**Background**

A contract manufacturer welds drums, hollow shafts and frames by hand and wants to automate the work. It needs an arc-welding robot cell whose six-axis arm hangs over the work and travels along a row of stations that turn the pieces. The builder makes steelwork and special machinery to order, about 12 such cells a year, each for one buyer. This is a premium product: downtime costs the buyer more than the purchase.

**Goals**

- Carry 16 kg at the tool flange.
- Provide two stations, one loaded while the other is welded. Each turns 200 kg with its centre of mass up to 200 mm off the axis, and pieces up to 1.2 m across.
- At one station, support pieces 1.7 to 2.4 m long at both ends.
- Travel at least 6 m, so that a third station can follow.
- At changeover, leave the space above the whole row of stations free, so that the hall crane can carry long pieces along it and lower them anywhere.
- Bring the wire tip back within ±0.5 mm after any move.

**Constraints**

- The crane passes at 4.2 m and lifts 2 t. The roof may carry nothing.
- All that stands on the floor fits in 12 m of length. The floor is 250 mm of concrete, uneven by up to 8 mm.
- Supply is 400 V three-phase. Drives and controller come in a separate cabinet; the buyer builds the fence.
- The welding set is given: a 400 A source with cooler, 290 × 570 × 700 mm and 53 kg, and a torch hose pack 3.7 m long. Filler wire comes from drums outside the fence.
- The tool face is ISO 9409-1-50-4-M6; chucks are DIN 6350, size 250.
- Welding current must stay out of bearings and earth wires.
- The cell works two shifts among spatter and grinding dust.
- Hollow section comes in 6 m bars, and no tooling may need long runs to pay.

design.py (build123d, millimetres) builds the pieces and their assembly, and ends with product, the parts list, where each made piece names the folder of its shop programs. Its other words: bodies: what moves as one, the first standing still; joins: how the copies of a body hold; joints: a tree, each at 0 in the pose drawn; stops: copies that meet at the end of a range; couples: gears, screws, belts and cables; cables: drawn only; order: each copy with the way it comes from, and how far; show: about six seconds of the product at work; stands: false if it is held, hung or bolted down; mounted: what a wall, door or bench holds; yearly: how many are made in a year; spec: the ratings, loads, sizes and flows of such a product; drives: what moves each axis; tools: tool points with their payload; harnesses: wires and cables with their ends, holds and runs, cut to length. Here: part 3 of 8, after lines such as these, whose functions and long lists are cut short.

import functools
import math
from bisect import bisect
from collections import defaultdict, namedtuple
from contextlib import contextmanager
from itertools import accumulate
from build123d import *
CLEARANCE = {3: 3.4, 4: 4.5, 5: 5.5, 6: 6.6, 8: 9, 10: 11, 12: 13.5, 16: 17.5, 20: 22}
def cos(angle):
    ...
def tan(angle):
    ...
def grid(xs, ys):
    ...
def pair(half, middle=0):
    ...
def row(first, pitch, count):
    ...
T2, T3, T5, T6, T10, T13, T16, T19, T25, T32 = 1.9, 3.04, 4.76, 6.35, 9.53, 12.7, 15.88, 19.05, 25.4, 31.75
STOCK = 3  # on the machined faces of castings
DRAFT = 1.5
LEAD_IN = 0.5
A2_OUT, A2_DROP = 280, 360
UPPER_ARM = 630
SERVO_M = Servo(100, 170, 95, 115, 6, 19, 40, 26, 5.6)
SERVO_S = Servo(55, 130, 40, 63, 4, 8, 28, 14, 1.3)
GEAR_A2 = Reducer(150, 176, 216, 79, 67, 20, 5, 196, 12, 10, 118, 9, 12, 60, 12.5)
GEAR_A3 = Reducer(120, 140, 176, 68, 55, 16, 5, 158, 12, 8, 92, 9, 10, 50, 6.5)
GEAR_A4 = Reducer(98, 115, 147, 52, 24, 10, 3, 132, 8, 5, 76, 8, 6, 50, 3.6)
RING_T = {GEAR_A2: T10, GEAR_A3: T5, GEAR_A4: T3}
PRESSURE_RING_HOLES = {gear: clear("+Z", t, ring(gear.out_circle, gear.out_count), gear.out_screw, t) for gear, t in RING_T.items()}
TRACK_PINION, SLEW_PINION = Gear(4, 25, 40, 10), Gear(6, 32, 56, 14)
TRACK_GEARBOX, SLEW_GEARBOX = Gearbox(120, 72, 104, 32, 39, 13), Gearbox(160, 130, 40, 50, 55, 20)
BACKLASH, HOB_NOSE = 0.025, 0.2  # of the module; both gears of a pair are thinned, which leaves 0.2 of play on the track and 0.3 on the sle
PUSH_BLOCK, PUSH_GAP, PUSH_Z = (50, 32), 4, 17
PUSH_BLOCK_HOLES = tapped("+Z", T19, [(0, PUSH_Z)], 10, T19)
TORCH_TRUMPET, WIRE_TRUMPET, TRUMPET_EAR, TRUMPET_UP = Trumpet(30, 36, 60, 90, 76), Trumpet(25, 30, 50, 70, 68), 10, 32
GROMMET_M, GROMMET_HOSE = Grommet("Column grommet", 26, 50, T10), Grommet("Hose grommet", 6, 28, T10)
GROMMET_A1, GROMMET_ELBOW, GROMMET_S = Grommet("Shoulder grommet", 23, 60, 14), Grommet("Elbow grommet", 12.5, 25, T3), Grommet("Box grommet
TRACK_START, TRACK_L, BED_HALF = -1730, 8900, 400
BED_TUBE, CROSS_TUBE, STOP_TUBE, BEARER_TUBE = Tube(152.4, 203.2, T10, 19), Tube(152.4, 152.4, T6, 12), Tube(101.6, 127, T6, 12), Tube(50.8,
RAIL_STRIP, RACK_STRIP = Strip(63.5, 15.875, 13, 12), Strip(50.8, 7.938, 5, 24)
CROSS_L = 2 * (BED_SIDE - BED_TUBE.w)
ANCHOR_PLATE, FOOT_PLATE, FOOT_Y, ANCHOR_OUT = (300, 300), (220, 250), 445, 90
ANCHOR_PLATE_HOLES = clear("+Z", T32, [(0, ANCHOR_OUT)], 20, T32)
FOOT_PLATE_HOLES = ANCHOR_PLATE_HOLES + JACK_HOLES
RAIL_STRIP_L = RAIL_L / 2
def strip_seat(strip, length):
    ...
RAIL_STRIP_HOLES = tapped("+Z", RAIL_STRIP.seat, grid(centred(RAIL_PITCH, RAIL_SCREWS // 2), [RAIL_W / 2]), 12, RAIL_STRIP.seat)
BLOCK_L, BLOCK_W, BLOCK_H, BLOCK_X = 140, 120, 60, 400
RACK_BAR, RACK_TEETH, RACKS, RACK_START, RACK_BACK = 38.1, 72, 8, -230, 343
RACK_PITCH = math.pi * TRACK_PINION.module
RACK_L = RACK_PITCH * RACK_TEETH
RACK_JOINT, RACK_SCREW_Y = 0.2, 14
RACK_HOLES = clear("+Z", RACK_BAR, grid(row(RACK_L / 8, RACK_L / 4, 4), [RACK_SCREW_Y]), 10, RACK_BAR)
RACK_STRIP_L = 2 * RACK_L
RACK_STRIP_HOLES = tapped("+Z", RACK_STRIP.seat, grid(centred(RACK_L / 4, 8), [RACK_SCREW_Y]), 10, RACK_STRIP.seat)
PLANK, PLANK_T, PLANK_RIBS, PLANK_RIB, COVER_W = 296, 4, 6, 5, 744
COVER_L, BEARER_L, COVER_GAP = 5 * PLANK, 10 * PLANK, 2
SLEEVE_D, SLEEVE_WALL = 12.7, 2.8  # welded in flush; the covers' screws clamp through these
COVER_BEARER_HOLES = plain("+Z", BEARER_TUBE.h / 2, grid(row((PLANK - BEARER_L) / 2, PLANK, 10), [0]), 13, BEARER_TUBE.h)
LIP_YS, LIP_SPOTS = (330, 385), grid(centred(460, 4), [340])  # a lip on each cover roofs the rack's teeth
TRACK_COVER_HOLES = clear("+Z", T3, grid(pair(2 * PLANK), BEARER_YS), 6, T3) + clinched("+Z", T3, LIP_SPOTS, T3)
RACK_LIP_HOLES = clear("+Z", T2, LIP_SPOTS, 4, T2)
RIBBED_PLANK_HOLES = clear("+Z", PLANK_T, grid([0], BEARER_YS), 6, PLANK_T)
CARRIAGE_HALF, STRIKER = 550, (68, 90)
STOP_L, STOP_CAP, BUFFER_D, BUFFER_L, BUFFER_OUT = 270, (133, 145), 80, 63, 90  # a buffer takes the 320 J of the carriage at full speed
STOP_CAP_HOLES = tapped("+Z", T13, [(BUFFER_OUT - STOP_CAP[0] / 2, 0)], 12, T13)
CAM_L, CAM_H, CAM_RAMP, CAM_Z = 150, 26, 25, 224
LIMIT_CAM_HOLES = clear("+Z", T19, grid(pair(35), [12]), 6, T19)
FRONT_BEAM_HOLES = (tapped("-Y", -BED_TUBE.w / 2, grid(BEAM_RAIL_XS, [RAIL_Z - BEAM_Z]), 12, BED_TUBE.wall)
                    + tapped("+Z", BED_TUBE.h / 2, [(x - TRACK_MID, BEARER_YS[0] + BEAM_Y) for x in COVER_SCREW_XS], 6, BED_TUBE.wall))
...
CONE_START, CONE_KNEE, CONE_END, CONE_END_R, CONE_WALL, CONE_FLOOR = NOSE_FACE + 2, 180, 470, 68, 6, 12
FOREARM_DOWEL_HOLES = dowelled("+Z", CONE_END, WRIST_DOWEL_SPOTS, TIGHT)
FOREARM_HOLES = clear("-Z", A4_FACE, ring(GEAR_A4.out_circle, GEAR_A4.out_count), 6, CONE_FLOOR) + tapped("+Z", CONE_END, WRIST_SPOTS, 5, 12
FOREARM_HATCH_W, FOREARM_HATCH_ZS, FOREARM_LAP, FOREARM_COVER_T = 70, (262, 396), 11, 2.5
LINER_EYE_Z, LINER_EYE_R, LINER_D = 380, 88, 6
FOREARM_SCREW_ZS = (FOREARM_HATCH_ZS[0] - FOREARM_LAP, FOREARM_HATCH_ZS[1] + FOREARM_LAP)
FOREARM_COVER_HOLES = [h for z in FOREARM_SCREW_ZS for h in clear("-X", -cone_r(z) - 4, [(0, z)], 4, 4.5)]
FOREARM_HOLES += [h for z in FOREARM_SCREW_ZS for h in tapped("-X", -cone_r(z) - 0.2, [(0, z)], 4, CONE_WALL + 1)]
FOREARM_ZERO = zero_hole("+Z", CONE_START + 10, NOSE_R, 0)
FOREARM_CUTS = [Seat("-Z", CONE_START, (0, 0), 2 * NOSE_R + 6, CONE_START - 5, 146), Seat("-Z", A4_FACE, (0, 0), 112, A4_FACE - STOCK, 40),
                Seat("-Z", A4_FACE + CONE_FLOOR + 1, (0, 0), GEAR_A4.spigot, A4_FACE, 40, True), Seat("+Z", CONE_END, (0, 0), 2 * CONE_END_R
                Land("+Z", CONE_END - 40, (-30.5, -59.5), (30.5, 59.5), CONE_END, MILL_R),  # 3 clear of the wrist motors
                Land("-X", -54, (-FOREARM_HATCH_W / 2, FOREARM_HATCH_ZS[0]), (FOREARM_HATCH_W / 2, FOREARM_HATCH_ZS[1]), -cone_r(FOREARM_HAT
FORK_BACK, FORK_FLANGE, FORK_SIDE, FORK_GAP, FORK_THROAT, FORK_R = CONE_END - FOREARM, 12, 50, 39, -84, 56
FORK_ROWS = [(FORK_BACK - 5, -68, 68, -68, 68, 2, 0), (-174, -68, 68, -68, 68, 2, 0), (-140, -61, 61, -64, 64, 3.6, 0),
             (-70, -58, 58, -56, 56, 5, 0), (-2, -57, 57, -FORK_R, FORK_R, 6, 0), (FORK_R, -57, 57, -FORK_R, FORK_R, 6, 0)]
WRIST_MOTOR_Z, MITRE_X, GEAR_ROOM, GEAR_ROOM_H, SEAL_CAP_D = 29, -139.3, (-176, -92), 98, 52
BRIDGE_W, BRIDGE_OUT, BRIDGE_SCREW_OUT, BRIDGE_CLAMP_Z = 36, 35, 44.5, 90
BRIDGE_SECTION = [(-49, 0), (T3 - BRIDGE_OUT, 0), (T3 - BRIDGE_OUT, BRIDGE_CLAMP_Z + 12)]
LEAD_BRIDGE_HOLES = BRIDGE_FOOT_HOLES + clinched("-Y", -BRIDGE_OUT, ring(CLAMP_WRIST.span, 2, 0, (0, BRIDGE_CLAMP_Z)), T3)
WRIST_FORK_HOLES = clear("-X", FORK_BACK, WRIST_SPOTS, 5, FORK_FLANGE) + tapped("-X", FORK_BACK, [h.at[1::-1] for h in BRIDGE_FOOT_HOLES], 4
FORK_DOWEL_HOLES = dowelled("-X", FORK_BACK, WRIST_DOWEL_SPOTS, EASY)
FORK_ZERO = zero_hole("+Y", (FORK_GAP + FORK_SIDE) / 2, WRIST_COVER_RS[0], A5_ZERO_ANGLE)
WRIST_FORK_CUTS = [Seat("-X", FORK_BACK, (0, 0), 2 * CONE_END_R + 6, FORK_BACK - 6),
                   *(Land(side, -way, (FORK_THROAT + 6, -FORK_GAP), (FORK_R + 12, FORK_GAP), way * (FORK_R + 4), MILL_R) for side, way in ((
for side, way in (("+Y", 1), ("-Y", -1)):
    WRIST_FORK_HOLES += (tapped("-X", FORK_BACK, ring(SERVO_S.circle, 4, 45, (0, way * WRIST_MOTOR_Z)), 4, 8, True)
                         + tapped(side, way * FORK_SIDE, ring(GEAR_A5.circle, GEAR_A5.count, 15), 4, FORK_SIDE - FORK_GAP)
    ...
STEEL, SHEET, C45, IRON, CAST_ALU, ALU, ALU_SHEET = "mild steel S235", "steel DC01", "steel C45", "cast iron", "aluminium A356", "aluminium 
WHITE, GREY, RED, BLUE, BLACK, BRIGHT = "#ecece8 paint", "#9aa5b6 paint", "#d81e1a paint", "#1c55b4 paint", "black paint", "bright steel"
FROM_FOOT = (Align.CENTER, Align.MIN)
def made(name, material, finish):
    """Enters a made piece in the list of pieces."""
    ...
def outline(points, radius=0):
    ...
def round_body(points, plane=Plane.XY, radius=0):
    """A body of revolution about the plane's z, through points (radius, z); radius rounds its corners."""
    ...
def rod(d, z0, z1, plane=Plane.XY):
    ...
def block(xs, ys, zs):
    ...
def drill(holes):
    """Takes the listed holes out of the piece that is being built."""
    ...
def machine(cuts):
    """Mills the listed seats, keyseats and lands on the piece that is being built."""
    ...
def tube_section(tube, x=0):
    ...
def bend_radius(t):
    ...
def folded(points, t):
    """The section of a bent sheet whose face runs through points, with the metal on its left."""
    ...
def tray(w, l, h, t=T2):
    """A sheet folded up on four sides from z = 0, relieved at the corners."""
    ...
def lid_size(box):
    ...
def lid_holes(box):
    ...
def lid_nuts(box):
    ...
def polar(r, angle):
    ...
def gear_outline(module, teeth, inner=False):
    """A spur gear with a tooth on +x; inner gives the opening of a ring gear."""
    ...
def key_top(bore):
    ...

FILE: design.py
def section(x, y0, y1, z0, z1, n, mid, slope):
    """The outline of a cast link across x: y0 to y1 wide at height mid, z0 to z1 high; n is 2 for an ellipse and 6 for nearly square."""
    y, half, edges = (y0 + y1) / 2, (y1 - y0) / 2, []
    for high in (z1 - mid, z0 - mid):
        lean = min(slope * abs(high), 0.6 * half)
        turns = [k * math.pi / 400 for k in range(401)]
        rise = [abs(math.sin(t)) ** (2 / n) if 0 < k < 400 else 0 for k, t in enumerate(turns)]
        fine = [Vector(x, y + (half - lean * r) * math.copysign(abs(math.cos(t)) ** (2 / n), math.cos(t)), mid + high * r) for t, r in zip(turns, rise)]
        run = [0, *accumulate((b - a).length for a, b in zip(fine, fine[1:]))]
        spots = [(bisect(run, s := run[-1] * k / 12) - 1, s) for k in range(1, 12)]
        points = [fine[0], *(fine[i] + (fine[i + 1] - fine[i]) * ((s - run[i]) / (run[i + 1] - run[i])) for i, s in spots), fine[-1]]
        ways = [Vector(0, -lean, way * high).normalized() * (run[-1] / 12) for way in (1, -1)]
        edges.append(Edge.make_spline(points, ways, parameters=list(range(13)), scale=False))
    return Wire(edges)


def even(rows):
    """Rows at even steps, on curves through the given ones."""
    steps = [math.hypot(b[0] - a[0], max(abs(v - u) for u, v in zip(a[1:5], b[1:5]))) for a, b in zip(rows, rows[1:])]
    rates = [[(v - u) / h for u, v in zip(a, b)] for a, b, h in zip(rows, rows[1:], steps)]
    slopes = [rates[0], *([2 * p * q / (p + q) if p * q > 0 else 0 for p, q in zip(a, b)] for a, b in zip(rates, rates[1:])), rates[-1]]
    out, count = [], min(max(round(sum(steps) / 15), 20), 40)
    for i in range(count):
        s, k = i * sum(steps) / (count - 1), 0
        while k < len(steps) - 1 and s > steps[k]:
            s, k = s - steps[k], k + 1
        t, h = s / steps[k], steps[k]
        out.append([(1 + 2 * t) * (1 - t) ** 2 * a + t * (1 - t) ** 2 * h * p + t * t * (3 - 2 * t) * b + t * t * (t - 1) * h * q
                    for a, b, p, q in zip(rows[k], rows[k + 1], slopes[k], slopes[k + 1])])
    return out


def lofted(rows, wall=0, barrel=0):
    """A smooth solid along x through rows (x, y0, y1, z0, z1, n, mid), or the room that lies wall inside it; barrel rounds its far end about y."""
    rows = [(x, y0 + wall, y1 - wall, z0 + wall, z1 - wall, n, mid) for x, y0, y1, z0, z1, n, mid in rows]
    if barrel:
        x, y0, y1, z0, z1, n, mid = rows.pop()
        rows += [(x - barrel * (1 - math.sqrt(1 - f * f)), y0, y1, mid + (z0 - mid) * f, mid + (z1 - mid) * f, n, mid) for f in (0.99, 0.97, 0.93, 0.87, 0.8, 0.7, 0.6, 0.5, 0.4, 0.3, 0.2, 0.12)]
    return Solid.make_loft([section(*r, tan(DRAFT)) for r in even(rows)])


# ================================================================ track
def bed_beam(holes, way):
    """Half the length of the bed, from the butt weld in its middle."""
    with BuildPart() as part:
        extrude(tube_section(BED_TUBE), way * TRACK_L / 2)
        drill([h for h in holes if way * h.at[0] > 0])
    return part.part


@made("Left front beam", STEEL, WHITE)
def make_left_front_beam():
    return bed_beam(FRONT_BEAM_HOLES, -1)


@made("Right front beam", STEEL, WHITE)
def make_right_front_beam():
    return bed_beam(FRONT_BEAM_HOLES, 1)


@made("Left rear beam", STEEL, WHITE)
def make_left_rear_beam():
    return bed_beam(REAR_BEAM_HOLES, -1)


@made("Right rear beam", STEEL, WHITE)
def make_right_rear_beam():
    return bed_beam(REAR_BEAM_HOLES, 1)


def seat_strip(strip, length, holes):
    with BuildPart() as part:
        with BuildSketch(), Locations((0, -strip.ledge)):
            Rectangle(length, strip.width, align=FROM_FOOT)
        extrude(amount=strip.bar)
        machine(strip_seat(strip, length))
        drill(holes)
    return part.part


@made("Rail strip", STEEL, WHITE)
def make_rail_strip():
    return seat_strip(RAIL_STRIP, RAIL_STRIP_L, RAIL_STRIP_HOLES)


@made("Rack strip", STEEL, WHITE)
def make_rack_strip():
    return seat_strip(RACK_STRIP, RACK_STRIP_L, RACK_STRIP_HOLES)


@made("Cross member", STEEL, WHITE)
def make_cross_member():
    with BuildPart() as part:
        extrude(tube_section(CROSS_TUBE), CROSS_L)
    return part.part


@made("Bed end", STEEL, WHITE)
def make_bed_end():
    with BuildPart() as part:
        with BuildSketch():
            Rectangle(*BED_END, align=FROM_FOOT)
        extrude(amount=T13)
        drill(BED_END_HOLES)
    return part.part


@made("Foot plate", STEEL, WHITE)
def make_foot_plate():
    with BuildPart() as part:
        with BuildSketch():
            RectangleRounded(*FOOT_PLATE, 6)
        extrude(amount=T32)
        drill(FOOT_PLATE_HOLES)
    return part.part


@made("Anchor plate", STEEL, WHITE)
def make_anchor_plate():
    with BuildPart() as part:
        with BuildSketch():
            RectangleRounded(*ANCHOR_PLATE, 6)
        extrude(amount=T32)
        drill(ANCHOR_PLATE_HOLES)
    return part.part


@made("Stop block", STEEL, WHITE)
def make_stop_block():
    with BuildPart() as part:
        extrude(tube_section(STOP_TUBE), STOP_L)
    return part.part


@made("Stop cap", STEEL, WHITE)
def make_stop_cap():
    with BuildPart() as part:
        with BuildSketch():
            Rectangle(*STOP_CAP)
        extrude(amount=T13)
        drill(STOP_CAP_HOLES)
    return part.part


@made("Limit cam", STEEL, "zinc steel")
def make_limit_cam():
    with BuildPart() as part:
        with BuildSketch():
            Rectangle(CAM_L, CAM_H, align=FROM_FOOT)
            with Locations(*grid(pair(CAM_L / 2), [CAM_H])):
                Polygon((-CAM_RAMP, 0), (0, -CAM_RAMP / 2), (CAM_RAMP, 0), (0, 1), align=None, mode=Mode.SUBTRACT)
        extrude(amount=T19)
        drill(LIMIT_CAM_HOLES)
    return part.part


@made("Rack", C45, "blackened steel")
def make_rack():
    m = TRACK_PINION.module
    top, root = (RACK_PITCH / 4 + BACKLASH * m / 2 + k * m * tan(20) for k in (1, -1.25))
    with BuildPart() as part:
        with BuildSketch():
            with Locations((RACK_L / 2, 0)):
                Rectangle(RACK_L - RACK_JOINT, RACK_BAR, align=FROM_FOOT)
            with Locations(*grid(row(0, RACK_PITCH, RACK_TEETH + 1), [RACK_BAR])):
                Polygon((-top, 0), (-root, -2.25 * m), (root, -2.25 * m), (top, 0), align=None, mode=Mode.SUBTRACT)
        extrude(amount=RACK_BAR)
        drill(RACK_HOLES)
    return part.part


@made("Cover bearer", STEEL, BLACK)
def make_cover_bearer():
    with BuildPart() as part:
        extrude(tube_section(BEARER_TUBE, -BEARER_L / 2), BEARER_L)
        drill(COVER_BEARER_HOLES)
    return part.part


@made("Bearer sleeve", STEEL, BLACK)
def make_bearer_sleeve():
    with BuildPart() as part:
        with BuildSketch():
            Circle(SLEEVE_D / 2)
            Circle(SLEEVE_D / 2 - SLEEVE_WALL, mode=Mode.SUBTRACT)
        extrude(amount=BEARER_TUBE.h)
    return part.part


@made("Track cover", SHEET, WHITE)
def make_track_cover():
    with BuildPart() as part:
        with BuildSketch():
            RectangleRounded(COVER_L - COVER_GAP, COVER_W, 3)
        extrude(amount=T3)
        drill(TRACK_COVER_HOLES)
    return part.part


@made("Rack lip", SHEET, WHITE)
def make_rack_lip():
    with BuildPart() as part:
        with BuildSketch(), Locations((0, LIP_YS[0])):
            RectangleRounded(COVER_L - COVER_GAP, LIP_YS[1] - LIP_YS[0], 3, align=FROM_FOOT)
        extrude(amount=T2)
        drill(RACK_LIP_HOLES)
    return part.part


@made("Ribbed plank", "aluminium 6063-T6", WHITE)
def make_ribbed_plank():
    pitch = PLANK / PLANK_RIBS
    with BuildPart() as part:
        with BuildSketch(Plane.XZ.offset(-COVER_W / 2)):
            Rectangle(PLANK - COVER_GAP, PLANK_T, align=FROM_FOOT)
            with Locations(*grid(row((pitch - PLANK) / 2, pitch, PLANK_RIBS), [PLANK_T])):
                Trapezoid(4 * PLANK_RIB, PLANK_RIB, 35, align=FROM_FOOT)
        extrude(amount=COVER_W)
        drill(RIBBED_PLANK_HOLES)
    return part.part


@made("Chain tray", SHEET, WHITE)
def make_chain_tray():
    with BuildPart() as part:
        extrude(Plane.YZ.offset(-TROUGH_L / 2) * folded(TRAY_SECTION, T3), TROUGH_L)
        drill(CHAIN_TRAY_HOLES)
    return part.part


@made("Chain trough", SHEET, WHITE)
def make_chain_trough():
    with BuildPart() as part:
        extrude(Plane.YZ.offset(-TROUGH_L / 2) * folded(TROUGH_SECTION, T3), TROUGH_L)
        with BuildSketch(), Locations((TROUGH_PORT_X, 0)):
            RectangleRounded(*TROUGH_PORT, TROUGH_PORT_R)
        extrude(amount=T3, mode=Mode.SUBTRACT)
        with BuildSketch(Plane.XZ), Locations(*[h.at[::2] for h in TROUGH_WALL_HOLES[1]]):
            SlotOverall(GLIDE_SLOT_L, CLEARANCE[6])
        extrude(amount=TROUGH_SIDE, both=True, mode=Mode.SUBTRACT)
        drill(CHAIN_TROUGH_HOLES)
    return part.part


@made("Glide bar", ALU, "aluminium")
def make_glide_bar():
    foot = bend_radius(T3) + 1
    with BuildPart() as part:
        with BuildSketch():
            Polygon((0, foot), (GLIDE_L, foot), (GLIDE_L, CHAIN_H), (20, CHAIN_H), (0, CHAIN_H - 3), align=None)
        extrude(amount=T16)
        drill(GLIDE_BAR_HOLES)
    return part.part


@made("Trough stand", STEEL, WHITE)
def make_trough_stand():
    with BuildPart() as part:
        extrude(Plane.YZ.offset(-STAND_L / 2) * folded(STAND_SECTION, T6), STAND_L)
        drill(TROUGH_STAND_HOLES)
    return part.part


# ================================================================ carriage
def carriage_deck_blank():
    with BuildPart() as part:
        with BuildSketch():
            add(outline(DECK_OUTLINE, 10))
            with Locations(TRACK_DRIVE):
                Circle(TRACK_GEARBOX.neck / 2 - STOCK, mode=Mode.SUBTRACT)
        extrude(amount=T32)
    return part.part


@made("Carriage deck", STEEL, WHITE)
def make_carriage_deck():
    with BuildPart() as part:
        add(carriage_deck_blank())
        machine(CARRIAGE_DECK_CUTS)
        drill(CARRIAGE_DECK_HOLES)
    return part.part


@made("Deck apron", STEEL, WHITE)
def make_deck_apron():
    with BuildPart() as part:
        with BuildSketch(), Locations((APRON_XS[0], APRON_YS[0])):
            RectangleRounded(APRON_XS[1] - APRON_XS[0], APRON_YS[1] - APRON_YS[0], 10, align=Align.MIN)
        extrude(amount=T13)
        drill(DECK_APRON_HOLES)
    return part.part


@made("Push block", STEEL, WHITE)
def make_push_block():
    with BuildPart() as part:
        with BuildSketch():
            Rectangle(*PUSH_BLOCK, align=FROM_FOOT)
        extrude(amount=T19)
        drill(PUSH_BLOCK_HOLES)
    return part.part

@made("Pinion guard", "PA12", BLACK)
def make_pinion_guard():
    """A hood round the track pinion that ends 10 mm from the rack, with the nozzle that greases the teeth."""
    nozzle = Plane.YZ.shift_origin((0, 0, GUARD_NOZZLE[1]))
    with BuildPart() as part:
        with BuildSketch(), Locations((0, -20)):
            RectangleRounded(2 * GUARD_R + 52, 40, 6)
        extrude(amount=-GUARD_EAR)
        for more, mode in ((GUARD_WALL, Mode.ADD), (0, Mode.SUBTRACT)):
            with BuildSketch(), Locations((0, -GUARD_R)):
                SlotCenterToCenter(2 * GUARD_R, 2 * (GUARD_R + more), rotation=90)
            extrude(amount=GUARD_WALL - more - GUARD_DROP, mode=mode)
        split(bisect_by=Plane((0, -GUARD_MOUTH, 0), z_dir=(0, 1, 0)))
        add(rod(14, GUARD_NOZZLE[0], 2 - GUARD_R, nozzle))
        add([rod(2.5, GUARD_NOZZLE[0], 0, nozzle), rod(TRACK_GEARBOX.shaft + 20, 0, -GUARD_DROP)], mode=Mode.SUBTRACT)
        drill(PINION_GUARD_HOLES)
    return part.part


def carriage_cheek_blank():
    with BuildPart() as part:
        with BuildSketch():
            Rectangle(2 * CARRIAGE_HALF, DECK_Z - CHEEK_BOTTOM, align=FROM_FOOT)
        extrude(amount=T25)
    return part.part


@made("Carriage cheek", STEEL, WHITE)
def make_carriage_cheek():
    with BuildPart() as part:
        add(carriage_cheek_blank())
        machine(CARRIAGE_CHEEK_CUTS)
        drill(CARRIAGE_CHEEK_HOLES + CHEEK_TOOLING_HOLES)
    return part.part


@made("Cheek rib", STEEL, WHITE)
def make_cheek_rib():
    with BuildPart() as part:
        with BuildSketch():
            Rectangle(CHEEK_RIB_W, DECK_Z - CHEEK_BOTTOM, align=FROM_FOOT)
        extrude(amount=T13)
    return part.part


@made("Striker", STEEL, WHITE)
def make_striker():
    with BuildPart() as part:
        with BuildSketch():
            RectangleRounded(*STRIKER, 6)
        extrude(amount=T13)
    return part.part


@made("Block shim", SHEET, BRIGHT)
def make_block_shim():
    with BuildPart() as part:
        with BuildSketch():
            RectangleRounded(BLOCK_W, BLOCK_W - 1, 4)
        extrude(amount=SHIM_T)
        drill(BLOCK_SHIM_HOLES)
    return part.part


@made("Deck rib", STEEL, WHITE)
def make_deck_rib():
    with BuildPart() as part:
        with BuildSketch():
            Rectangle(2 * CHEEK_Y, DECK_RIB_H, align=FROM_FOOT)
            with Locations(*grid(pair(GREASE_Y), [DECK_RIB_H])):  # the grease lines pass here
                RectangleRounded(30, 36, 8, mode=Mode.SUBTRACT)
        extrude(amount=T19)
    return part.part


@made("Drum shell", STEEL, WHITE)
def make_drum_shell():
    with BuildPart() as part:
        with BuildSketch(Plane.XZ.rotated((0, 0, DRUM_GAP / 2 - 90))):
            with Locations(((DRUM_D - T13) / 2, 0)):
                Rectangle(T13, DRUM_H, align=FROM_FOOT)
        revolve(axis=Axis.Z, revolution_arc=180 - DRUM_GAP)
        port = math.degrees(2 * DRUM_PORT[0] / (DRUM_D - T13))
        with BuildSketch(Plane.XZ.rotated((0, 0, -port / 2))):
            with Locations((DRUM_D / 2, 0)):
                Rectangle(4 * T13, DRUM_PORT[1], align=FROM_FOOT)
        revolve(axis=Axis.Z, revolution_arc=port, mode=Mode.SUBTRACT)
        drill(DRUM_SHELL_HOLES)
    return part.part


@made("Drum cover", SHEET, WHITE)
def make_drum_cover():
    with BuildPart() as part:
        with BuildSketch(Plane.XZ.rotated((0, 0, -DRUM_COVER_ARC / 2))), Locations((DRUM_D / 2, DRUM_COVER_ZS[0])):
            Rectangle(T2, DRUM_COVER_ZS[1] - DRUM_COVER_ZS[0], align=Align.MIN)
        revolve(axis=Axis.Z, revolution_arc=DRUM_COVER_ARC)
        drill(DRUM_COVER_HOLES)
    return part.part


def seat_ring_blank():
    with BuildPart() as part:
        with BuildSketch():
            Circle(SEAT_RING_D / 2)
            Circle(SEAT_RING_BORE / 2, mode=Mode.SUBTRACT)
        extrude(amount=T25)
    return part.part


@made("Seat ring", STEEL, WHITE)
def make_seat_ring():
    with BuildPart() as part:
        add(seat_ring_blank())
        machine(SEAT_RING_CUTS)
        drill(SEAT_RING_HOLES + SEAT_RING_TOOLING_HOLES)
    return part.part


def pinion_blank(gear, bore, stock):
    """The half section (radius, z) before the teeth are cut, with stock in the bore."""
    r, tip = bore / 2, gear.module * (gear.teeth / 2 + 1)
    return [(r + LEAD_IN, 0), (tip, 0), (tip, gear.width), (r + LEAD_IN, gear.width), (r - stock, gear.width - LEAD_IN - stock), (r - stock, LEAD_IN + stock)]


def pinion(gear, bore):
    with BuildPart() as part:
        with BuildSketch():
            add(gear_outline(gear.module, gear.teeth))
        extrude(amount=gear.width)
        Hole(bore / 2)
        chamfer(part.edges().filter_by(GeomType.CIRCLE).filter_by(lambda e: e.radius < bore / 2 + 1), LEAD_IN)
        add(block((0, key_top(bore)), pair(gear.key / 2), (0, gear.width)), mode=Mode.SUBTRACT)
    return part.part


@made("Track pinion", "alloy steel 42CrMo4", "blackened steel")
def make_track_pinion():
    return pinion(TRACK_PINION, TRACK_GEARBOX.shaft)


@made("Slew pinion", "alloy steel 42CrMo4", "blackened steel")
def make_slew_pinion():
    return pinion(SLEW_PINION, SLEW_GEARBOX.shaft)


@made("Track pinion keeper", STEEL, "zinc steel")
def make_track_pinion_keeper():
    with BuildPart() as part:
        with BuildSketch():
            Circle(TRACK_GEARBOX.shaft / 2 + 6)
            Circle(CLEARANCE[12] / 2, mode=Mode.SUBTRACT)
        extrude(amount=END_WASHER_T)
    return part.part


@made("Slew pinion keeper", STEEL, "zinc steel")
def make_slew_pinion_keeper():
    with BuildPart() as part:
        with BuildSketch():
            Circle(SLEW_GEARBOX.shaft / 2 + 8)
            Circle(CLEARANCE[12] / 2, mode=Mode.SUBTRACT)
        extrude(amount=END_WASHER_T)
    return part.part


@made("Chain bracket", STEEL, WHITE)
def make_chain_bracket():
    with BuildPart() as part:
        extrude(Plane.YZ.offset(-CHAIN_BRACKET_W / 2) * folded(CHAIN_BRACKET_SECTION, T6), CHAIN_BRACKET_W)
        drill(CHAIN_BRACKET_HOLES)
    return part.part


def gusset(reach, drop):
    """A triangle under a folded bracket, sniped clear of the bend."""
    snipe, toe = bend_radius(T6) + 1, 4
    with BuildPart() as part:
        with BuildSketch():
            Polygon((snipe, 0), (reach, 0), (reach, toe), (toe, drop), (0, drop), (0, snipe), align=None)
        extrude(amount=T6)
    return part.part


@made("Chain gusset", STEEL, WHITE)
def make_chain_gusset():
    return gusset(*CHAIN_GUSSET)


@made("Junction box", SHEET, WHITE)
def make_junction_box():
    with BuildPart() as part:
        add(tray(*JUNCTION_BOX))
        with BuildSketch():
            with Locations(*JUNCTION_OUT_SPOTS):
                Rectangle(*SOCKET_CUTOUT)
            with Locations(*JUNCTION_GROMMETS.values()):
                Circle(GROMMET_S.hole / 2)
        with BuildSketch(Plane.YZ.offset(JUNCTION_BOX[0] / 2 - T2)):
            with Locations(*JUNCTION_IN_SPOTS):
                Rectangle(*SOCKET_CUTOUT)
        with BuildSketch(Plane.YZ.offset(-JUNCTION_BOX[0] / 2)):
            with Locations(*JUNCTION_TRACK_SPOTS):
                Circle(ROUND_SOCKET_D / 2)
        extrude(amount=T2, mode=Mode.SUBTRACT)
        drill(JUNCTION_BOX_HOLES + lid_nuts(JUNCTION_BOX))
    return part.part


@made("Box corner", SHEET, WHITE)
def make_box_corner():
    with BuildPart() as part:
        extrude(Plane.XY.offset(CORNER_ZS[0]) * folded(CORNER_SECTION, T2), CORNER_ZS[1] - CORNER_ZS[0])
    return part.part


@made("Junction lid", SHEET, WHITE)
def make_junction_lid():
    with BuildPart() as part:
        add(tray(*lid_size(JUNCTION_BOX)))
        drill(lid_holes(JUNCTION_BOX))
    return part.part


@made("Switch board", "FR4", "green plastic")
def make_switch_board():
    with BuildPart() as part:
        with BuildSketch():
            Rectangle(*BOARD)
            with Locations(*BOARD_SPOTS):
                Circle(1.6, mode=Mode.SUBTRACT)
        extrude(amount=BOARD_T)
    return part.part


# ================================================================ column
def column_back_y(z):
    """The inner face of the column's back at height z."""
    return COLUMN_HEEL - z * tan(COLUMN_LEAN) - T10 / cos(COLUMN_LEAN)


def column_foot_blank():
    with BuildPart() as part:
        with BuildSketch():
            Circle(COLUMN_FOOT_D / 2)
            Circle(COLUMN_FOOT_PORT / 2, mode=Mode.SUBTRACT)
            with Locations(SLEW_DRIVE):
                Circle(SLEW_GEARBOX.neck / 2 - STOCK, mode=Mode.SUBTRACT)
        extrude(amount=T32)
    return part.part


@made("Column foot", STEEL, WHITE)
def make_column_foot():
    with BuildPart() as part:
        add(column_foot_blank())
        machine(COLUMN_FOOT_CUTS)
        drill(COLUMN_FOOT_HOLES)
    return part.part


@made("Zero block", STEEL, WHITE)
def make_zero_block():
    """Its notch points at the gauge holes of a large joint, and is sighted as the joint is jogged to zero."""
    with BuildPart() as part:
        with BuildSketch():
            Rectangle(*ZERO_BLOCK)
            with Locations((ZERO_BLOCK[0] / 2, 0)):
                Rectangle(4, 4, rotation=45, mode=Mode.SUBTRACT)
        extrude(amount=T16)
        drill(ZERO_BLOCK_HOLES)
    return part.part


def column_side(holes):
    with BuildPart() as part:
        with BuildSketch():
            Polygon((COLUMN_FRONT, 0), (COLUMN_HEEL, 0), (COLUMN_NAPE, COLUMN_H), (COLUMN_FRONT, COLUMN_H), align=None)
            with Locations(COLUMN_LIFT_AT):
                Circle(LIFT_HOLE / 2, mode=Mode.SUBTRACT)
        extrude(amount=T10)
        drill(holes)
    return part.part


@made("Left column side", STEEL, WHITE)
def make_left_column_side():
    return column_side(LEFT_COLUMN_SIDE_HOLES)


@made("Right column side", STEEL, WHITE)
def make_right_column_side():
    return column_side(RIGHT_COLUMN_SIDE_HOLES)


@made("Column front", STEEL, WHITE)
def make_column_front():
    with BuildPart() as part:
        with BuildSketch():
            Rectangle(INNER_W, COLUMN_H, align=FROM_FOOT)
            for z, w, h in COLUMN_WINDOWS:
                with Locations((0, z)):
                    RectangleRounded(w, h, 8, mode=Mode.SUBTRACT)
            with Locations(FRONT_GROMMET_AT):
                Circle(GROMMET_HOSE.hole / 2, mode=Mode.SUBTRACT)
        extrude(amount=T10)
        drill(COLUMN_FRONT_HOLES)
    return part.part


@made("Column back", STEEL, WHITE)
def make_column_back():
    with BuildPart() as part:
        with BuildSketch():
            Rectangle(INNER_W, COLUMN_BACK_L, align=FROM_FOOT)
            with Locations((0, HATCH_UP)):
                RectangleRounded(*HATCH, 40, mode=Mode.SUBTRACT)
            with Locations((0, RIB_HATCH_UP)):
                RectangleRounded(*RIB_HATCH, 40, mode=Mode.SUBTRACT)
            with Locations(BACK_GROMMET_AT):
                Circle(GROMMET_M.hole / 2, mode=Mode.SUBTRACT)
        extrude(amount=T10)
        drill(COLUMN_BACK_HOLES)
    return part.part


def bulkhead(z, port):
    """A level plate that fills the column at height z, with a cable port on the slew axis."""
    front = COLUMN_FRONT + T10
    with BuildPart() as part:
        with BuildSketch() as sketch:
            with Locations((0, front)):
                Rectangle(INNER_W, column_back_y(z + T10) - front, align=FROM_FOOT)
            if port:
                chamfer(sketch.vertices(), RIB_SNIPE)  # the corner seams pass here
                Circle(port / 2, mode=Mode.SUBTRACT)
                with Locations(DOWNPIPE_AT):
                    Circle(GROMMET_M.hole / 2, mode=Mode.SUBTRACT)
        extrude(amount=T10)
    return part.part


@made("Lower column rib", STEEL, WHITE)
def make_lower_column_rib():
    return bulkhead(LOWER_RIB_Z, RIB_PORT)


@made("Upper column rib", STEEL, WHITE)
def make_upper_column_rib():
    return bulkhead(UPPER_RIB_Z, UPPER_RIB_PORT)


@made("Column top", STEEL, WHITE)
def make_column_top():
    return bulkhead(COLUMN_H - T10, 0)


@made("Trunk bracket", STEEL, WHITE)
def make_trunk_bracket():
    with BuildPart() as part:
        with BuildSketch():
            Rectangle(*TRUNK_BRACKET, align=FROM_FOOT)
        extrude(amount=T10)
        drill(TRUNK_BRACKET_HOLES)
    return part.part


def boom_strip_blank():
    with BuildPart() as part:
        with BuildSketch():
            Rectangle(STRIP_W, STRIP_L, align=FROM_FOOT)
        extrude(amount=T25)
    return part.part


@made("Boom strip", STEEL, WHITE)
def make_boom_strip():
    with BuildPart() as part:
        add(boom_strip_blank())
        machine(BOOM_STRIP_CUTS)
        drill(BOOM_STRIP_HOLES)
    return part.part


def hatch_cover(hatch, holes):
    with BuildPart() as part:
        with BuildSketch():
            RectangleRounded(hatch[0] + 2 * HATCH_LAP, hatch[1] + 2 * HATCH_LAP, 20)
        extrude(amount=T3)
        drill(holes)
    return part.part


@made("Hatch cover", SHEET, WHITE)
def make_hatch_cover():
    return hatch_cover(HATCH, HATCH_COVER_HOLES)


@made("Rib hatch cover", SHEET, WHITE)
def make_rib_hatch_cover():
    return hatch_cover(RIB_HATCH, RIB_HATCH_COVER_HOLES)


@made("Shelf post", STEEL, WHITE)
def make_shelf_post():
    with BuildPart() as part:
        extrude(tube_section(SHELF_TUBE), SHELF_DROP)
        drill(SHELF_POST_HOLES)
    return part.part


@made("Shelf arm", STEEL, WHITE)
def make_shelf_arm():
    with BuildPart() as part:
        extrude(tube_section(SHELF_TUBE), SHELF_ARM_L)
        drill(SHELF_ARM_HOLES)
    return part.part


@made("Shelf rail", STEEL, WHITE)
def make_shelf_rail():
    with BuildPart() as part:
        extrude(tube_section(SHELF_TUBE), SHELF_RAIL_L)
    return part.part


@made("Shelf brace", STEEL, WHITE)
def make_shelf_brace():
    length = SHELF_BRACE / cos(45)
    with BuildPart() as part:
        extrude(tube_section(SHELF_TUBE, -SHELF_TUBE.w), length + 2 * SHELF_TUBE.w)
        split(bisect_by=Plane((0, 0, 0), z_dir=(1, -1, 0)))
        split(bisect_by=Plane((length, 0, 0), z_dir=(-1, -1, 0)))
    return part.part


def outrigger(length, swing, holes):
    with BuildPart() as part:
        extrude(tube_section(OUTRIGGER_TUBE, -OUTRIGGER_TUBE.w), length + OUTRIGGER_TUBE.w)
        split(bisect_by=Plane((0, 0, 0), z_dir=(*polar(1, -swing), 0)))
        drill(holes)
    return part.part


@made("Near outrigger", STEEL, WHITE)
def make_near_outrigger():
    return outrigger(*NEAR_OUTRIGGER, NEAR_OUTRIGGER_HOLES)


@made("Far outrigger", STEEL, WHITE)
def make_far_outrigger():
    return outrigger(*FAR_OUTRIGGER, FAR_OUTRIGGER_HOLES)


@made("Outrigger plate", STEEL, WHITE)
def make_outrigger_plate():
    with BuildPart() as part:
        with BuildSketch():
            RectangleRounded(*OUTRIGGER_PLATE, 6)
        extrude(amount=T10)
        drill(OUTRIGGER_PLATE_HOLES)
    return part.part


@made("Feeder post", STEEL, WHITE)
def make_feeder_post():
    with BuildPart() as part:
        extrude(tube_section(FEEDER_POST_TUBE), FEEDER_POST_L)
    return part.part


@made("Feeder plate", STEEL, WHITE)
def make_feeder_plate():
    with BuildPart() as part:
        with BuildSketch():
            RectangleRounded(*FEEDER_PLATE, 6)
        extrude(amount=T6)
        drill(FEEDER_PLATE_HOLES)
    return part.part


@made("Service bracket", STEEL, BLACK)
def make_service_bracket():
    with BuildPart() as part:
        extrude(Plane.YZ.offset(-SERVICE_BRACKET_W / 2) * folded(SERVICE_BRACKET_SECTION, T6), SERVICE_BRACKET_W)
        drill(SERVICE_BRACKET_HOLES)
    return part.part


@made("Service gusset", STEEL, BLACK)
def make_service_gusset():
    return gusset(*SERVICE_GUSSET)


@made("Service box", SHEET, BLUE)
def make_service_box():
    with BuildPart() as part:
        add(tray(*SERVICE_BOX))
        drill(SERVICE_BOX_HOLES + lid_nuts(SERVICE_BOX))
    return part.part


@made("Service lid", SHEET, BLUE)
def make_service_lid():
    with BuildPart() as part:
        add(tray(*lid_size(SERVICE_BOX)))
        drill(lid_holes(SERVICE_BOX))
    return part.part


# ================================================================ boom
def boom_root_plate_blank():
    with BuildPart() as part:
        with BuildSketch():
            with Locations((0, ROOT_PLATE_TOP - ROOT_PLATE_H)):
                Rectangle(2 * COLUMN_HALF, ROOT_PLATE_H, align=FROM_FOOT)
            with Locations((0, COLUMN_WINDOWS[1][0] - BOOM_Z)):
                RectangleRounded(*COLUMN_WINDOWS[1][1:], 30, mode=Mode.SUBTRACT)
        extrude(amount=T32)
    return part.part


@made("Boom root plate", STEEL, WHITE)
def make_boom_root_plate():
    with BuildPart() as part:
        add(boom_root_plate_blank())
        machine(BOOM_ROOT_PLATE_CUTS)
        drill(BOOM_ROOT_PLATE_HOLES + ROOT_TOOLING_HOLES)
    return part.part


@made("Boom side", STEEL, WHITE)
def make_boom_side():
    with BuildPart() as part:
        with BuildSketch():
            add(outline(BOOM_OUTLINE))
            with Locations(*BOOM_LIFT_SPOTS):
                Circle(LIFT_HOLE / 2, mode=Mode.SUBTRACT)
            with Locations((0, BOOM_NOTCH_Z)):
                RectangleRounded(2 * BOOM_NOTCH[0], BOOM_NOTCH[1], 6, mode=Mode.SUBTRACT)
        extrude(amount=T10)
    return part.part


@made("Boom top", STEEL, WHITE)
def make_boom_top():
    with BuildPart() as part:
        with BuildSketch():
            Rectangle(INNER_W, BOOM_L - T10, align=(Align.CENTER, Align.MAX))
            with Locations((0, BOOM_RIB_Y)):
                RectangleRounded(*HATCH, 40, mode=Mode.SUBTRACT)
            with Locations(LEAD_PORT_AT):
                RectangleRounded(*LEAD_PORT, 15, mode=Mode.SUBTRACT)
        extrude(amount=T10)
        drill(BOOM_TOP_HOLES)
    return part.part


@made("Boom soffit", STEEL, WHITE)
def make_boom_soffit():
    with BuildPart() as part:
        with BuildSketch():
            with Locations((0, BOOM_CHIN[0] - BOOM_L - PAD_Y)):
                Rectangle(INNER_W, BOOM_L - BOOM_CHIN[0] - BOOM_KNEE, align=FROM_FOOT)
            Circle(PAD_D / 2 + 0.2, mode=Mode.SUBTRACT)
        extrude(amount=T10)
    return part.part


@made("Boom brace", STEEL, WHITE)
def make_boom_brace():
    with BuildPart() as part:
        with BuildSketch():
            Rectangle(INNER_W, BRACE_L, align=FROM_FOOT)
            with Locations((0, BRACE_WINDOW_AT)):
                RectangleRounded(*BRACE_WINDOW, 8, mode=Mode.SUBTRACT)
        extrude(amount=T10)
    return part.part


@made("Boom tip", STEEL, WHITE)
def make_boom_tip():
    with BuildPart() as part:
        with BuildSketch():
            Rectangle(INNER_W, BOOM_DEPTH - BOOM_CHIN[1], align=(Align.CENTER, Align.MAX))
        extrude(amount=T10)
    return part.part


@made("Boom chin", STEEL, WHITE)
def make_boom_chin():
    with BuildPart() as part:
        with BuildSketch():
            Rectangle(INNER_W, CHIN_W, align=FROM_FOOT)
        extrude(amount=T10)
    return part.part


@made("Boom rib", STEEL, WHITE)
def make_boom_rib():
    with BuildPart() as part:
        with BuildSketch():
            RectangleRounded(INNER_W, BOOM_DEPTH - 2 * T10, RIB_SNIPE)
            with Locations(*BOOM_RIB_SOCKETS):
                Rectangle(*SOCKET_CUTOUT, mode=Mode.SUBTRACT)
            with Locations((0, SOCKET_PASS_Z)):
                RectangleRounded(*SOCKET_PASS, 5, mode=Mode.SUBTRACT)
            with Locations(*grid(pair(CABLE_SLOT_X), [SOCKET_PASS_Z])):
                Rectangle(CABLE_SLOT_W, -SOCKET_PASS_Z, align=FROM_FOOT, mode=Mode.SUBTRACT)
        extrude(amount=T10)
        drill(BOOM_RIB_HOLES)
    return part.part


@made("Lead hanger", STEEL, WHITE)
def make_lead_hanger():
    with BuildPart() as part:
        with BuildSketch(), Locations((HANGER_XS[0], 0)):
            Rectangle(HANGER_XS[1] - HANGER_XS[0], HANGER_H, align=Align.MIN)
        extrude(amount=T10)
        drill(LEAD_HANGER_HOLES)
    return part.part


@made("Lead hood", SHEET, WHITE)
def make_lead_hood():
    with BuildPart() as part:
        add(tray(*LEAD_HOOD))
        drill(LEAD_HOOD_HOLES)
    return part.part


def arm_pad_blank():
    with BuildPart() as part:
        with BuildSketch():
            Circle(PAD_D / 2)
            Circle(PAD_BORE / 2, mode=Mode.SUBTRACT)
        extrude(amount=T25)
    return part.part


@made("Arm pad", STEEL, WHITE)
def make_arm_pad():
    with BuildPart() as part:
        add(arm_pad_blank())
        machine(ARM_PAD_CUTS)
        drill(ARM_PAD_HOLES + RING_TOOLING_HOLES)
    return part.part


@made("Pad web", STEEL, WHITE)
def make_pad_web():
    with BuildPart() as part:
        with BuildSketch():
            add(outline(PAD_WEB_OUTLINE))
        extrude(amount=T10)
    return part.part


def riser_flange_blank():
    with BuildPart() as part:
        with BuildSketch():
            Circle(RISER_FLANGE_D / 2)
            Circle(RISER_BORE / 2, mode=Mode.SUBTRACT)
        extrude(amount=T25)
    return part.part


@made("Riser flange", STEEL, WHITE)
def make_riser_flange():
    with BuildPart() as part:
        add(riser_flange_blank())
        machine(RISER_FLANGE_CUTS)
        drill(RISER_FLANGE_HOLES + RISER_DOWEL_HOLES + RING_TOOLING_HOLES)
    return part.part


@made("Riser tube", STEEL, WHITE)
def make_riser_tube():
    with BuildPart() as part:
        with BuildSketch():
            Circle(RISER_TUBE[0] / 2)
            Circle(RISER_TUBE[0] / 2 - RISER_TUBE[1], mode=Mode.SUBTRACT)
        extrude(amount=RISER_L)
    return part.part


def lugged(less=0):
    """The arm base's foot: a round with two broad lugs, drawn in by less."""
    with BuildSketch() as sketch:
        Circle(LUG_R - less)
        Rectangle(2 * LUG_R + 2, LUG_W - 2 * less, mode=Mode.INTERSECT)
        Circle(BASE_BAND_R - less)
        fillet([v for v in sketch.vertices() if abs(v.Y) > 1], 6)
    return sketch.sketch


def riser_foot_blank():
    with BuildPart() as part:
        with BuildSketch():
            add(lugged())
            Circle(RISER_BORE / 2, mode=Mode.SUBTRACT)
        extrude(amount=T25)
    return part.part


@made("Riser foot", STEEL, WHITE)
def make_riser_foot():
    with BuildPart() as part:
        add(riser_foot_blank())
        machine(RISER_FOOT_CUTS)
        drill(RISER_FOOT_HOLES + RING_TOOLING_HOLES)
    return part.part


# ================================================================ arm
ALONG_X = Plane.YZ


def along_y(x=0, z=0):
    return Plane((x, 0, z), x_dir=(0, 0, 1), z_dir=(0, 1, 0))


def arm_base_blank():
    with BuildPart() as part:
        loft([Pos(0, 0, -LUG_T) * lugged(LUG_T * tan(DRAFT)), Pos(0, 0, STOCK) * lugged()], ruled=True)
        add(round_body([(0, -BASE_H), (BASE_R - 2, -BASE_H), (BASE_R + 1.5, -10), (0, -10)], radius=2))
    return part.part


def arm_base_core():
    r, above, below = BASE_R - BASE_WALL, A1_FACE + BASE_FLOOR, A1_FACE
    return round_body([(0, -BASE_H - 40), (r - 6, -BASE_H - 40), (r - 2, -BASE_H), (r - 3, below + 2), (128, below + 2), (121, below - STOCK), (51, below - STOCK),
                       (51, above + STOCK), (121, above + STOCK), (128, above - 2), (r - 1, above - 2), (r + 1, STOCK), (r - 3, 40), (0, 40)], radius=4)


@made("Arm base", IRON, WHITE)
def make_arm_base():
    with BuildPart() as part:
        add(arm_base_blank())
        add(arm_base_core(), mode=Mode.SUBTRACT)
        machine(ARM_BASE_CUTS)
        drill(ARM_BASE_HOLES + BASE_REAMED_HOLES + BASE_TOOLING_HOLES)
    return part.part


def neck_section(y, less):
    with BuildSketch(Plane.XZ.offset(-y)) as sketch:
        add(outline(NECK_OUTLINE))
        if less:
            offset(amount=-less, kind=Kind.INTERSECTION)
        fillet(sketch.vertices(), 12)
    return sketch.sketch

def shoulder_blank():
    r = BARREL_R
    with BuildPart() as part:
        with BuildSketch() as barrel:  # radius and y
            Polygon((0, BARREL_END - STOCK), (r - 5, BARREL_END - STOCK), (r, 0), (r - 1, BARREL_FACE - 1), (BARREL_BOSS + 2, BARREL_FACE - 1),
                    (BARREL_BOSS, BARREL_FACE + STOCK), (0, BARREL_FACE + STOCK), align=None)
            fillet(barrel.vertices().sort_by_distance((r, BARREL_END))[0], 24)
        drum = revolve(axis=Axis.Y, mode=Mode.PRIVATE)
        add(Pos(A2_OUT, 0, -A2_DROP) * drum)
        with BuildSketch(Plane.YZ):  # the pan's rim and floor lean away from the parting
            Polygon(*[(y, z + way * abs(y) * tan(DRAFT)) for z, way in ((PAN_BOTTOM - 7, 1), (PAN_TOP + 6, -1)) for y in (-way * (PAN_R + 1), 0, way * (PAN_R + 1))], align=None)
        add(extrude(amount=PAN_R + 1, both=True, mode=Mode.PRIVATE) & rod(2 * PAN_R, PAN_BOTTOM - 10, PAN_TOP + 10))
        loft([neck_section(*level) for level in NECK_LEVELS], ruled=True)
    return part.part


def shoulder_cores():
    r, boss, inner, rim = PAN_R - PAN_WALL, A1_SEAT + STOCK, BARREL_R - BARREL_WALL, BARREL_END + BARREL_RIM
    pan = round_body([(0, PAN_FLOOR), (126, PAN_FLOOR), (127, boss), (155, boss), (160, PAN_FLOOR), (r, PAN_FLOOR), (r, PAN_TOP + 50), (0, PAN_TOP + 80)], radius=4)
    with BuildPart() as barrel:
        add(round_body([(0, BARREL_END - 50), (BARREL_MOUTH - 3, BARREL_END - 50), (BARREL_MOUTH, rim), (inner - 12, rim), (inner - 4, rim + 8),
                        (inner, BARREL_FACE - 20), (85, BARREL_FACE - 20), (82, BARREL_FACE + 50), (0, BARREL_FACE + 50)], along_y(*A2_AT), 4))
        extrude(neck_section(NECK_LEVELS[0][0] - 15, 16), NECK_LEVELS[0][0] - NECK_LEVELS[-1][0] - 30)
    return [pan, barrel.part]


@made("Shoulder", IRON, WHITE)
def make_shoulder():
    with BuildPart() as part:
        add(shoulder_blank())
        add(shoulder_cores(), mode=Mode.SUBTRACT)
        machine(SHOULDER_CUTS)
        drill(SHOULDER_HOLES + SHOULDER_SIDE_HOLES + SHOULDER_ZEROS + SHOULDER_TOOLING_HOLES)
    return part.part


@made("Hose holder", ALU, "#9a9cb0 paint")
def make_hose_holder():
    with BuildPart() as part:
        with BuildSketch():
            Circle(BARREL_MOUTH + 17)
            add(outline(HOSE_HOLDER_OUTLINE, 10))
            with Locations((WIRE_GUIDE_AT[0], PLUG_NOTCH_W / 2)):
                Rectangle(-WIRE_GUIDE_AT[0], HOLDER_ARM_W, align=Align.MIN)
            with Locations((PLUG_NOTCH_X, 0)):
                RectangleRounded(2 * BARREL_MOUTH, PLUG_NOTCH_W, 20, align=(Align.MAX, Align.CENTER), mode=Mode.SUBTRACT)
            with Locations(WIRE_GUIDE_AT):
                Circle(HOLDER_EYE_D / 2)
                Circle(WIRE_TRUMPET.outside / 2 + 0.5, mode=Mode.SUBTRACT)
        extrude(amount=T10)
        drill(HOSE_HOLDER_HOLES)
    return part.part


def upper_arm_blank():
    with BuildPart() as part:
        add(lofted(UPPER_ROWS))
        for hub in (SHOULDER_HUB, ELBOW_HUB):
            top = hub.face + STOCK
            with BuildSketch(Plane.XZ.shift_origin((hub.x, 0, 0))) as half:
                way = 1 if hub.x else -1
                add(outline([(0, hub.lip), (way * (hub.r - (UPPER_PARTING - hub.lip) * tan(DRAFT)), hub.lip), (way * hub.r, UPPER_PARTING), (way * (hub.r - 2), top), (0, top)]))
                fillet(half.vertices().sort_by_distance((way * hub.r, top))[0], HUB_ROUND)
            revolve(axis=Axis((hub.x, 0, 0), (0, 0, 1)))
    return part.part


def upper_arm_core():
    with BuildPart() as part:
        add(lofted([(SHOULDER_HUB.cup - 8, *UPPER_ROWS[0][1:]), *UPPER_ROWS[1:-1], (UPPER_ARM - ELBOW_HUB.cup + 11, *UPPER_ROWS[-1][1:])], UPPER_WALL))
        for hub in (SHOULDER_HUB, ELBOW_HUB):
            below, above, eye, pad = hub.floor, hub.floor + hub.floor_t, hub.gear.spigot / 2 - 4, hub.gear.out / 2
            axis, inner, rim = Plane((hub.x, 0, 0), x_dir=(1 if hub.x else -1, 0, 0)), hub.r - HUB_WALL, hub.face - HUB_RIM
            add(rod(2 * hub.r - 4, hub.lip, above - 2, axis), mode=Mode.SUBTRACT)
            add(round_body([(0, hub.lip - 35), (inner - 3, hub.lip - 35), (inner - 1, hub.lip + 3), (inner, below + 2), (pad + 6, below + 2), (pad + 1, below - STOCK),
                            (eye, below - STOCK), (eye, above + STOCK), (pad - 1, above + STOCK), (pad + 4, above - 2), (inner, above - 2), (inner - 1, rim), (hub.cup, rim),
                            (hub.cup - 3, hub.face + 35), (0, hub.face + 35)], axis, 3))
    return part.part


@made("Upper arm", CAST_ALU, WHITE)
def make_upper_arm():
    with BuildPart() as part:
        add(upper_arm_blank())
        add(upper_arm_core(), mode=Mode.SUBTRACT)
        machine(UPPER_ARM_CUTS)
        drill(UPPER_ARM_HOLES + UPPER_SIDE_HOLES + UPPER_ZEROS + UPPER_TOOLING_HOLES)
    return part.part


def pressure_ring(gear):
    inside, outside = pair(2.5 * gear.out_screw + 2, gear.out_circle)
    with BuildPart() as part:
        with BuildSketch():
            Circle(outside / 2)
            Circle(inside / 2, mode=Mode.SUBTRACT)
        extrude(amount=RING_T[gear])
        drill(PRESSURE_RING_HOLES[gear])
    return part.part


@made("A2 pressure ring", C45, "blackened steel")
def make_a2_pressure_ring():
    return pressure_ring(GEAR_A2)


@made("A3 pressure ring", C45, "blackened steel")
def make_a3_pressure_ring():
    return pressure_ring(GEAR_A3)


@made("A4 pressure ring", C45, "blackened steel")
def make_a4_pressure_ring():
    return pressure_ring(GEAR_A4)


@made("Shoulder cap", ALU_SHEET, WHITE)
def make_shoulder_cap():
    with BuildPart() as part:
        with BuildSketch():
            Circle(SHOULDER_HUB.cup + CAP_LAP)
        extrude(amount=T3)
        drill(SHOULDER_CAP_HOLES)
    return part.part


@made("Elbow cap", ALU_SHEET, WHITE)
def make_elbow_cap():
    with BuildPart() as part:
        with BuildSketch():
            Circle(ELBOW_HUB.cup + CAP_LAP)
        extrude(amount=T3)
        drill(ELBOW_CAP_HOLES)
    return part.part


@made("Cable duct", ALU_SHEET, WHITE)
def make_cable_duct():
    with BuildPart() as part:
        extrude(Plane.YZ.offset(-DUCT_L / 2) * folded(DUCT_SECTION, T2), DUCT_L)
        drill(CABLE_DUCT_HOLES)
    return part.part


def elbow_blank():
    wide = TOWER_X[1] - TOWER_X[0]
    with BuildPart() as part:
        add(rod(2 * ELBOW_R, ELBOW_END - 2 * STOCK, ELBOW_FACE + 2 * STOCK, along_y()))
        add(rod(2 * NOSE_R, 0, NOSE_FACE + 2 * STOCK, ALONG_X))
        for z, more in ((40, 7), (TOWER_TOP + STOCK, 0)):
            with BuildSketch(Plane((TOWER_MID, 0, z))):
                RectangleRounded(wide + more, 2 * TOWER_HALF + more, 9)
        loft()
        for z, more in ((-50, 6), (ELBOW_CLAMP_Z - STOCK, 0)):
            with BuildSketch(Plane((*ELBOW_CLAMP_AT, z))):
                SlotOverall(ELBOW_BOSS[0] + more, ELBOW_BOSS[1] + more)
        loft()
    return part.part


def elbow_core():
    r, x0, x1, half = ELBOW_R - ELBOW_WALL, *TOWER_ROOM
    with BuildPart() as part:
        add(round_body([(0, ELBOW_END - 50), (ELBOW_MOUTH, ELBOW_END - 50), (ELBOW_MOUTH, ELBOW_END + 16), (r, ELBOW_END + 26), (r, ELBOW_FACE - 18), (67, ELBOW_FACE - 18),
                        (67, ELBOW_FACE + 50), (0, ELBOW_FACE + 50)], along_y(), 3))
        add(round_body([(0, 0), (NOSE_ROOM, 0), (NOSE_ROOM, NOSE_FACE - 14), (54, NOSE_FACE - 14), (54, NOSE_FACE + 50), (0, NOSE_FACE + 50)], ALONG_X, 3))
        for z, more in ((30, 8), (TOWER_TOP + 30, -2)):
            with BuildSketch(Plane(((x0 + x1) / 2, 0, z))):
                RectangleRounded(x1 - x0 + more * 0.8, 2 * half + more, 5)
        loft()
    return part.part


@made("Elbow", CAST_ALU, WHITE)
def make_elbow():
    with BuildPart() as part:
        add(elbow_blank())
        add(elbow_core(), mode=Mode.SUBTRACT)
        machine(ELBOW_CUTS)
        drill(ELBOW_GEAR_HOLES + ELBOW_HOLES + ELBOW_ZEROS)
    return part.part


@made("Elbow lid", ALU_SHEET, WHITE)
def make_elbow_lid():
    with BuildPart() as part:
        with BuildSketch():
            Circle(ELBOW_R)
            with Locations((0, -socket_y(SERVO_M))):
                SlotOverall(*PLUG_WINDOW, mode=Mode.SUBTRACT)
            with Locations((ELBOW_PORT_X, 0)):
                Circle(GROMMET_ELBOW.hole / 2, mode=Mode.SUBTRACT)
                Rectangle(ELBOW_R, GROMMET_ELBOW.bore + 1.5, align=(Align.MIN, Align.CENTER), mode=Mode.SUBTRACT)  # it slips over the laid leads
        extrude(amount=T3)
        drill(ELBOW_LID_HOLES)
    return part.part


@made("Tower lid", ALU_SHEET, WHITE)
def make_tower_lid():
    with BuildPart() as part:
        with BuildSketch():
            RectangleRounded(*TOWER_LID, 8)
        extrude(amount=T3)
        drill(TOWER_LID_HOLES)
    return part.part


@made("A4 motor plate", STEEL, "zinc steel")
def make_a4_motor_plate():
    with BuildPart() as part:
        with BuildSketch():
            RectangleRounded(*A4_PLATE, 5)
            Circle(SERVO_S.pilot / 2 + 0.1, mode=Mode.SUBTRACT)
            with Locations(*grid(A4_SLOT_XS, [(A4_SLACK - A4_TAKE_UP) / 2])):
                SlotCenterToCenter(A4_SLACK + A4_TAKE_UP, CLEARANCE[5], rotation=90, mode=Mode.SUBTRACT)
        extrude(amount=T5)
        drill(A4_MOTOR_PLATE_HOLES)
    return part.part


def forearm_blank():
    return round_body([(0, CONE_START - 5), (NOSE_R, CONE_START - 5), (NOSE_R, CONE_KNEE), (CONE_END_R, CONE_END), (CONE_END_R, CONE_END + 5), (0, CONE_END + 5)])


def forearm_core():
    floor, r0, r1 = A4_FACE + CONE_FLOOR, NOSE_R - CONE_WALL, CONE_END_R - CONE_WALL
    with BuildPart() as part:
        add(round_body([(0, CONE_START - 50), (77, CONE_START - 50), (77, A4_FACE + 1), (60, A4_FACE + 1), (53, A4_FACE - STOCK), (21, A4_FACE - STOCK), (21, floor), (r0, floor),
                        (r1, CONE_END + 3), (r1, CONE_END + 60), (0, CONE_END + 60)], radius=3))
        with BuildSketch(Plane.XZ):  # the pads that take the wrist's screws
            Polygon((50, CONE_END + 70), (50, CONE_END - 20), (r0, CONE_END - 70), (r0, CONE_END + 70), align=None)
            mirror(about=Plane.YZ)
        extrude(amount=r0, both=True, mode=Mode.SUBTRACT)
    return part.part


@made("Forearm", CAST_ALU, WHITE)
def make_forearm():
    with BuildPart() as part:
        add(forearm_blank())
        add(forearm_core(), mode=Mode.SUBTRACT)
        machine(FOREARM_CUTS)
        drill(FOREARM_HOLES + FOREARM_ZERO + FOREARM_DOWEL_HOLES)
    return part.part


@made("Forearm cover", "PA12", WHITE)
def make_forearm_cover():
    ends = pair(FOREARM_SCREW_ZS[1] - sum(FOREARM_SCREW_ZS) / 2 + 8, sum(FOREARM_SCREW_ZS) / 2)
    inner, outer = (round_body([(0, CONE_KNEE), (NOSE_R + t, CONE_KNEE), (CONE_END_R + t, CONE_END), (0, CONE_END)]) for t in (0, FOREARM_COVER_T))
    with BuildPart() as part:
        with BuildSketch(Plane.YZ), Locations((0, ends[0])):
            RectangleRounded(FOREARM_HATCH_W + 16, ends[1] - ends[0], 14, align=FROM_FOOT)
        extrude(amount=-2 * NOSE_R)
        add(outer, mode=Mode.INTERSECT)
        add([rod(11, 0, -h.depth, Plane(h.at, z_dir=h.out)) for h in FOREARM_COVER_HOLES])
        with BuildSketch(Plane((-LINER_EYE_R, 0, LINER_EYE_Z))):  # the cold wire's liner slides in this eye
            SlotCenterPoint((10, 0), (0, 0), LINER_D + 12)
            Circle(LINER_D / 2 + 1, mode=Mode.SUBTRACT)
        extrude(amount=6, both=True)
        add(inner, mode=Mode.SUBTRACT)
        drill(FOREARM_COVER_HOLES)
    return part.part


@made("Lead bridge", ALU_SHEET, "aluminium")
def make_lead_bridge():
    with BuildPart() as part:
        extrude(Plane.YZ.offset(-BRIDGE_W / 2) * folded(BRIDGE_SECTION, T3), BRIDGE_W)
        drill(LEAD_BRIDGE_HOLES)
    return part.part


def wrist_fork_blank():
    with BuildPart() as part:
        add(lofted(FORK_ROWS, barrel=FORK_R))
        with BuildSketch(Plane.YZ, mode=Mode.PRIVATE) as roof:  # the pads under the covers lean away from the parting
            Polygon(*[(FORK_SIDE + 5 - abs(z) * tan(DRAFT), z) for z in (-70, 0, 70)], (25, 70), (25, -70), align=None)
        pad = extrude(Rot(-90, 0, 0) * cover_outline(), 70, (0, 1, 0), mode=Mode.PRIVATE) & extrude(roof.sketch, 200, both=True, mode=Mode.PRIVATE)
        add([pad, Rot(180, 0, 0) * pad])
    return part.part


def wrist_fork_core():
    with BuildPart() as part:
        for z in (-90, 0, 90):
            with BuildSketch(Plane((FORK_THROAT + 90, 0, z))):
                less = 2 * abs(z) * tan(DRAFT)
                RectangleRounded(181 - less, 2 * (FORK_GAP - STOCK) - less, 5)
        loft(ruled=True)
        room = block(GEAR_ROOM, pair(FORK_GAP), pair(GEAR_ROOM_H / 2))
        add(room.fillet(3, room.edges()))
        add(rod(SEAL_CAP_D, GEAR_ROOM[1] - 1, FORK_THROAT + 3, ALONG_X))
    return part.part


@made("Wrist fork", CAST_ALU, "#c9c8c6 paint")
def make_wrist_fork():
    with BuildPart() as part:
        add(wrist_fork_blank())
        add(wrist_fork_core(), mode=Mode.SUBTRACT)
        machine(WRIST_FORK_CUTS)
        drill(WRIST_FORK_HOLES + FORK_ZERO + FORK_DOWEL_HOLES)
    return part.part
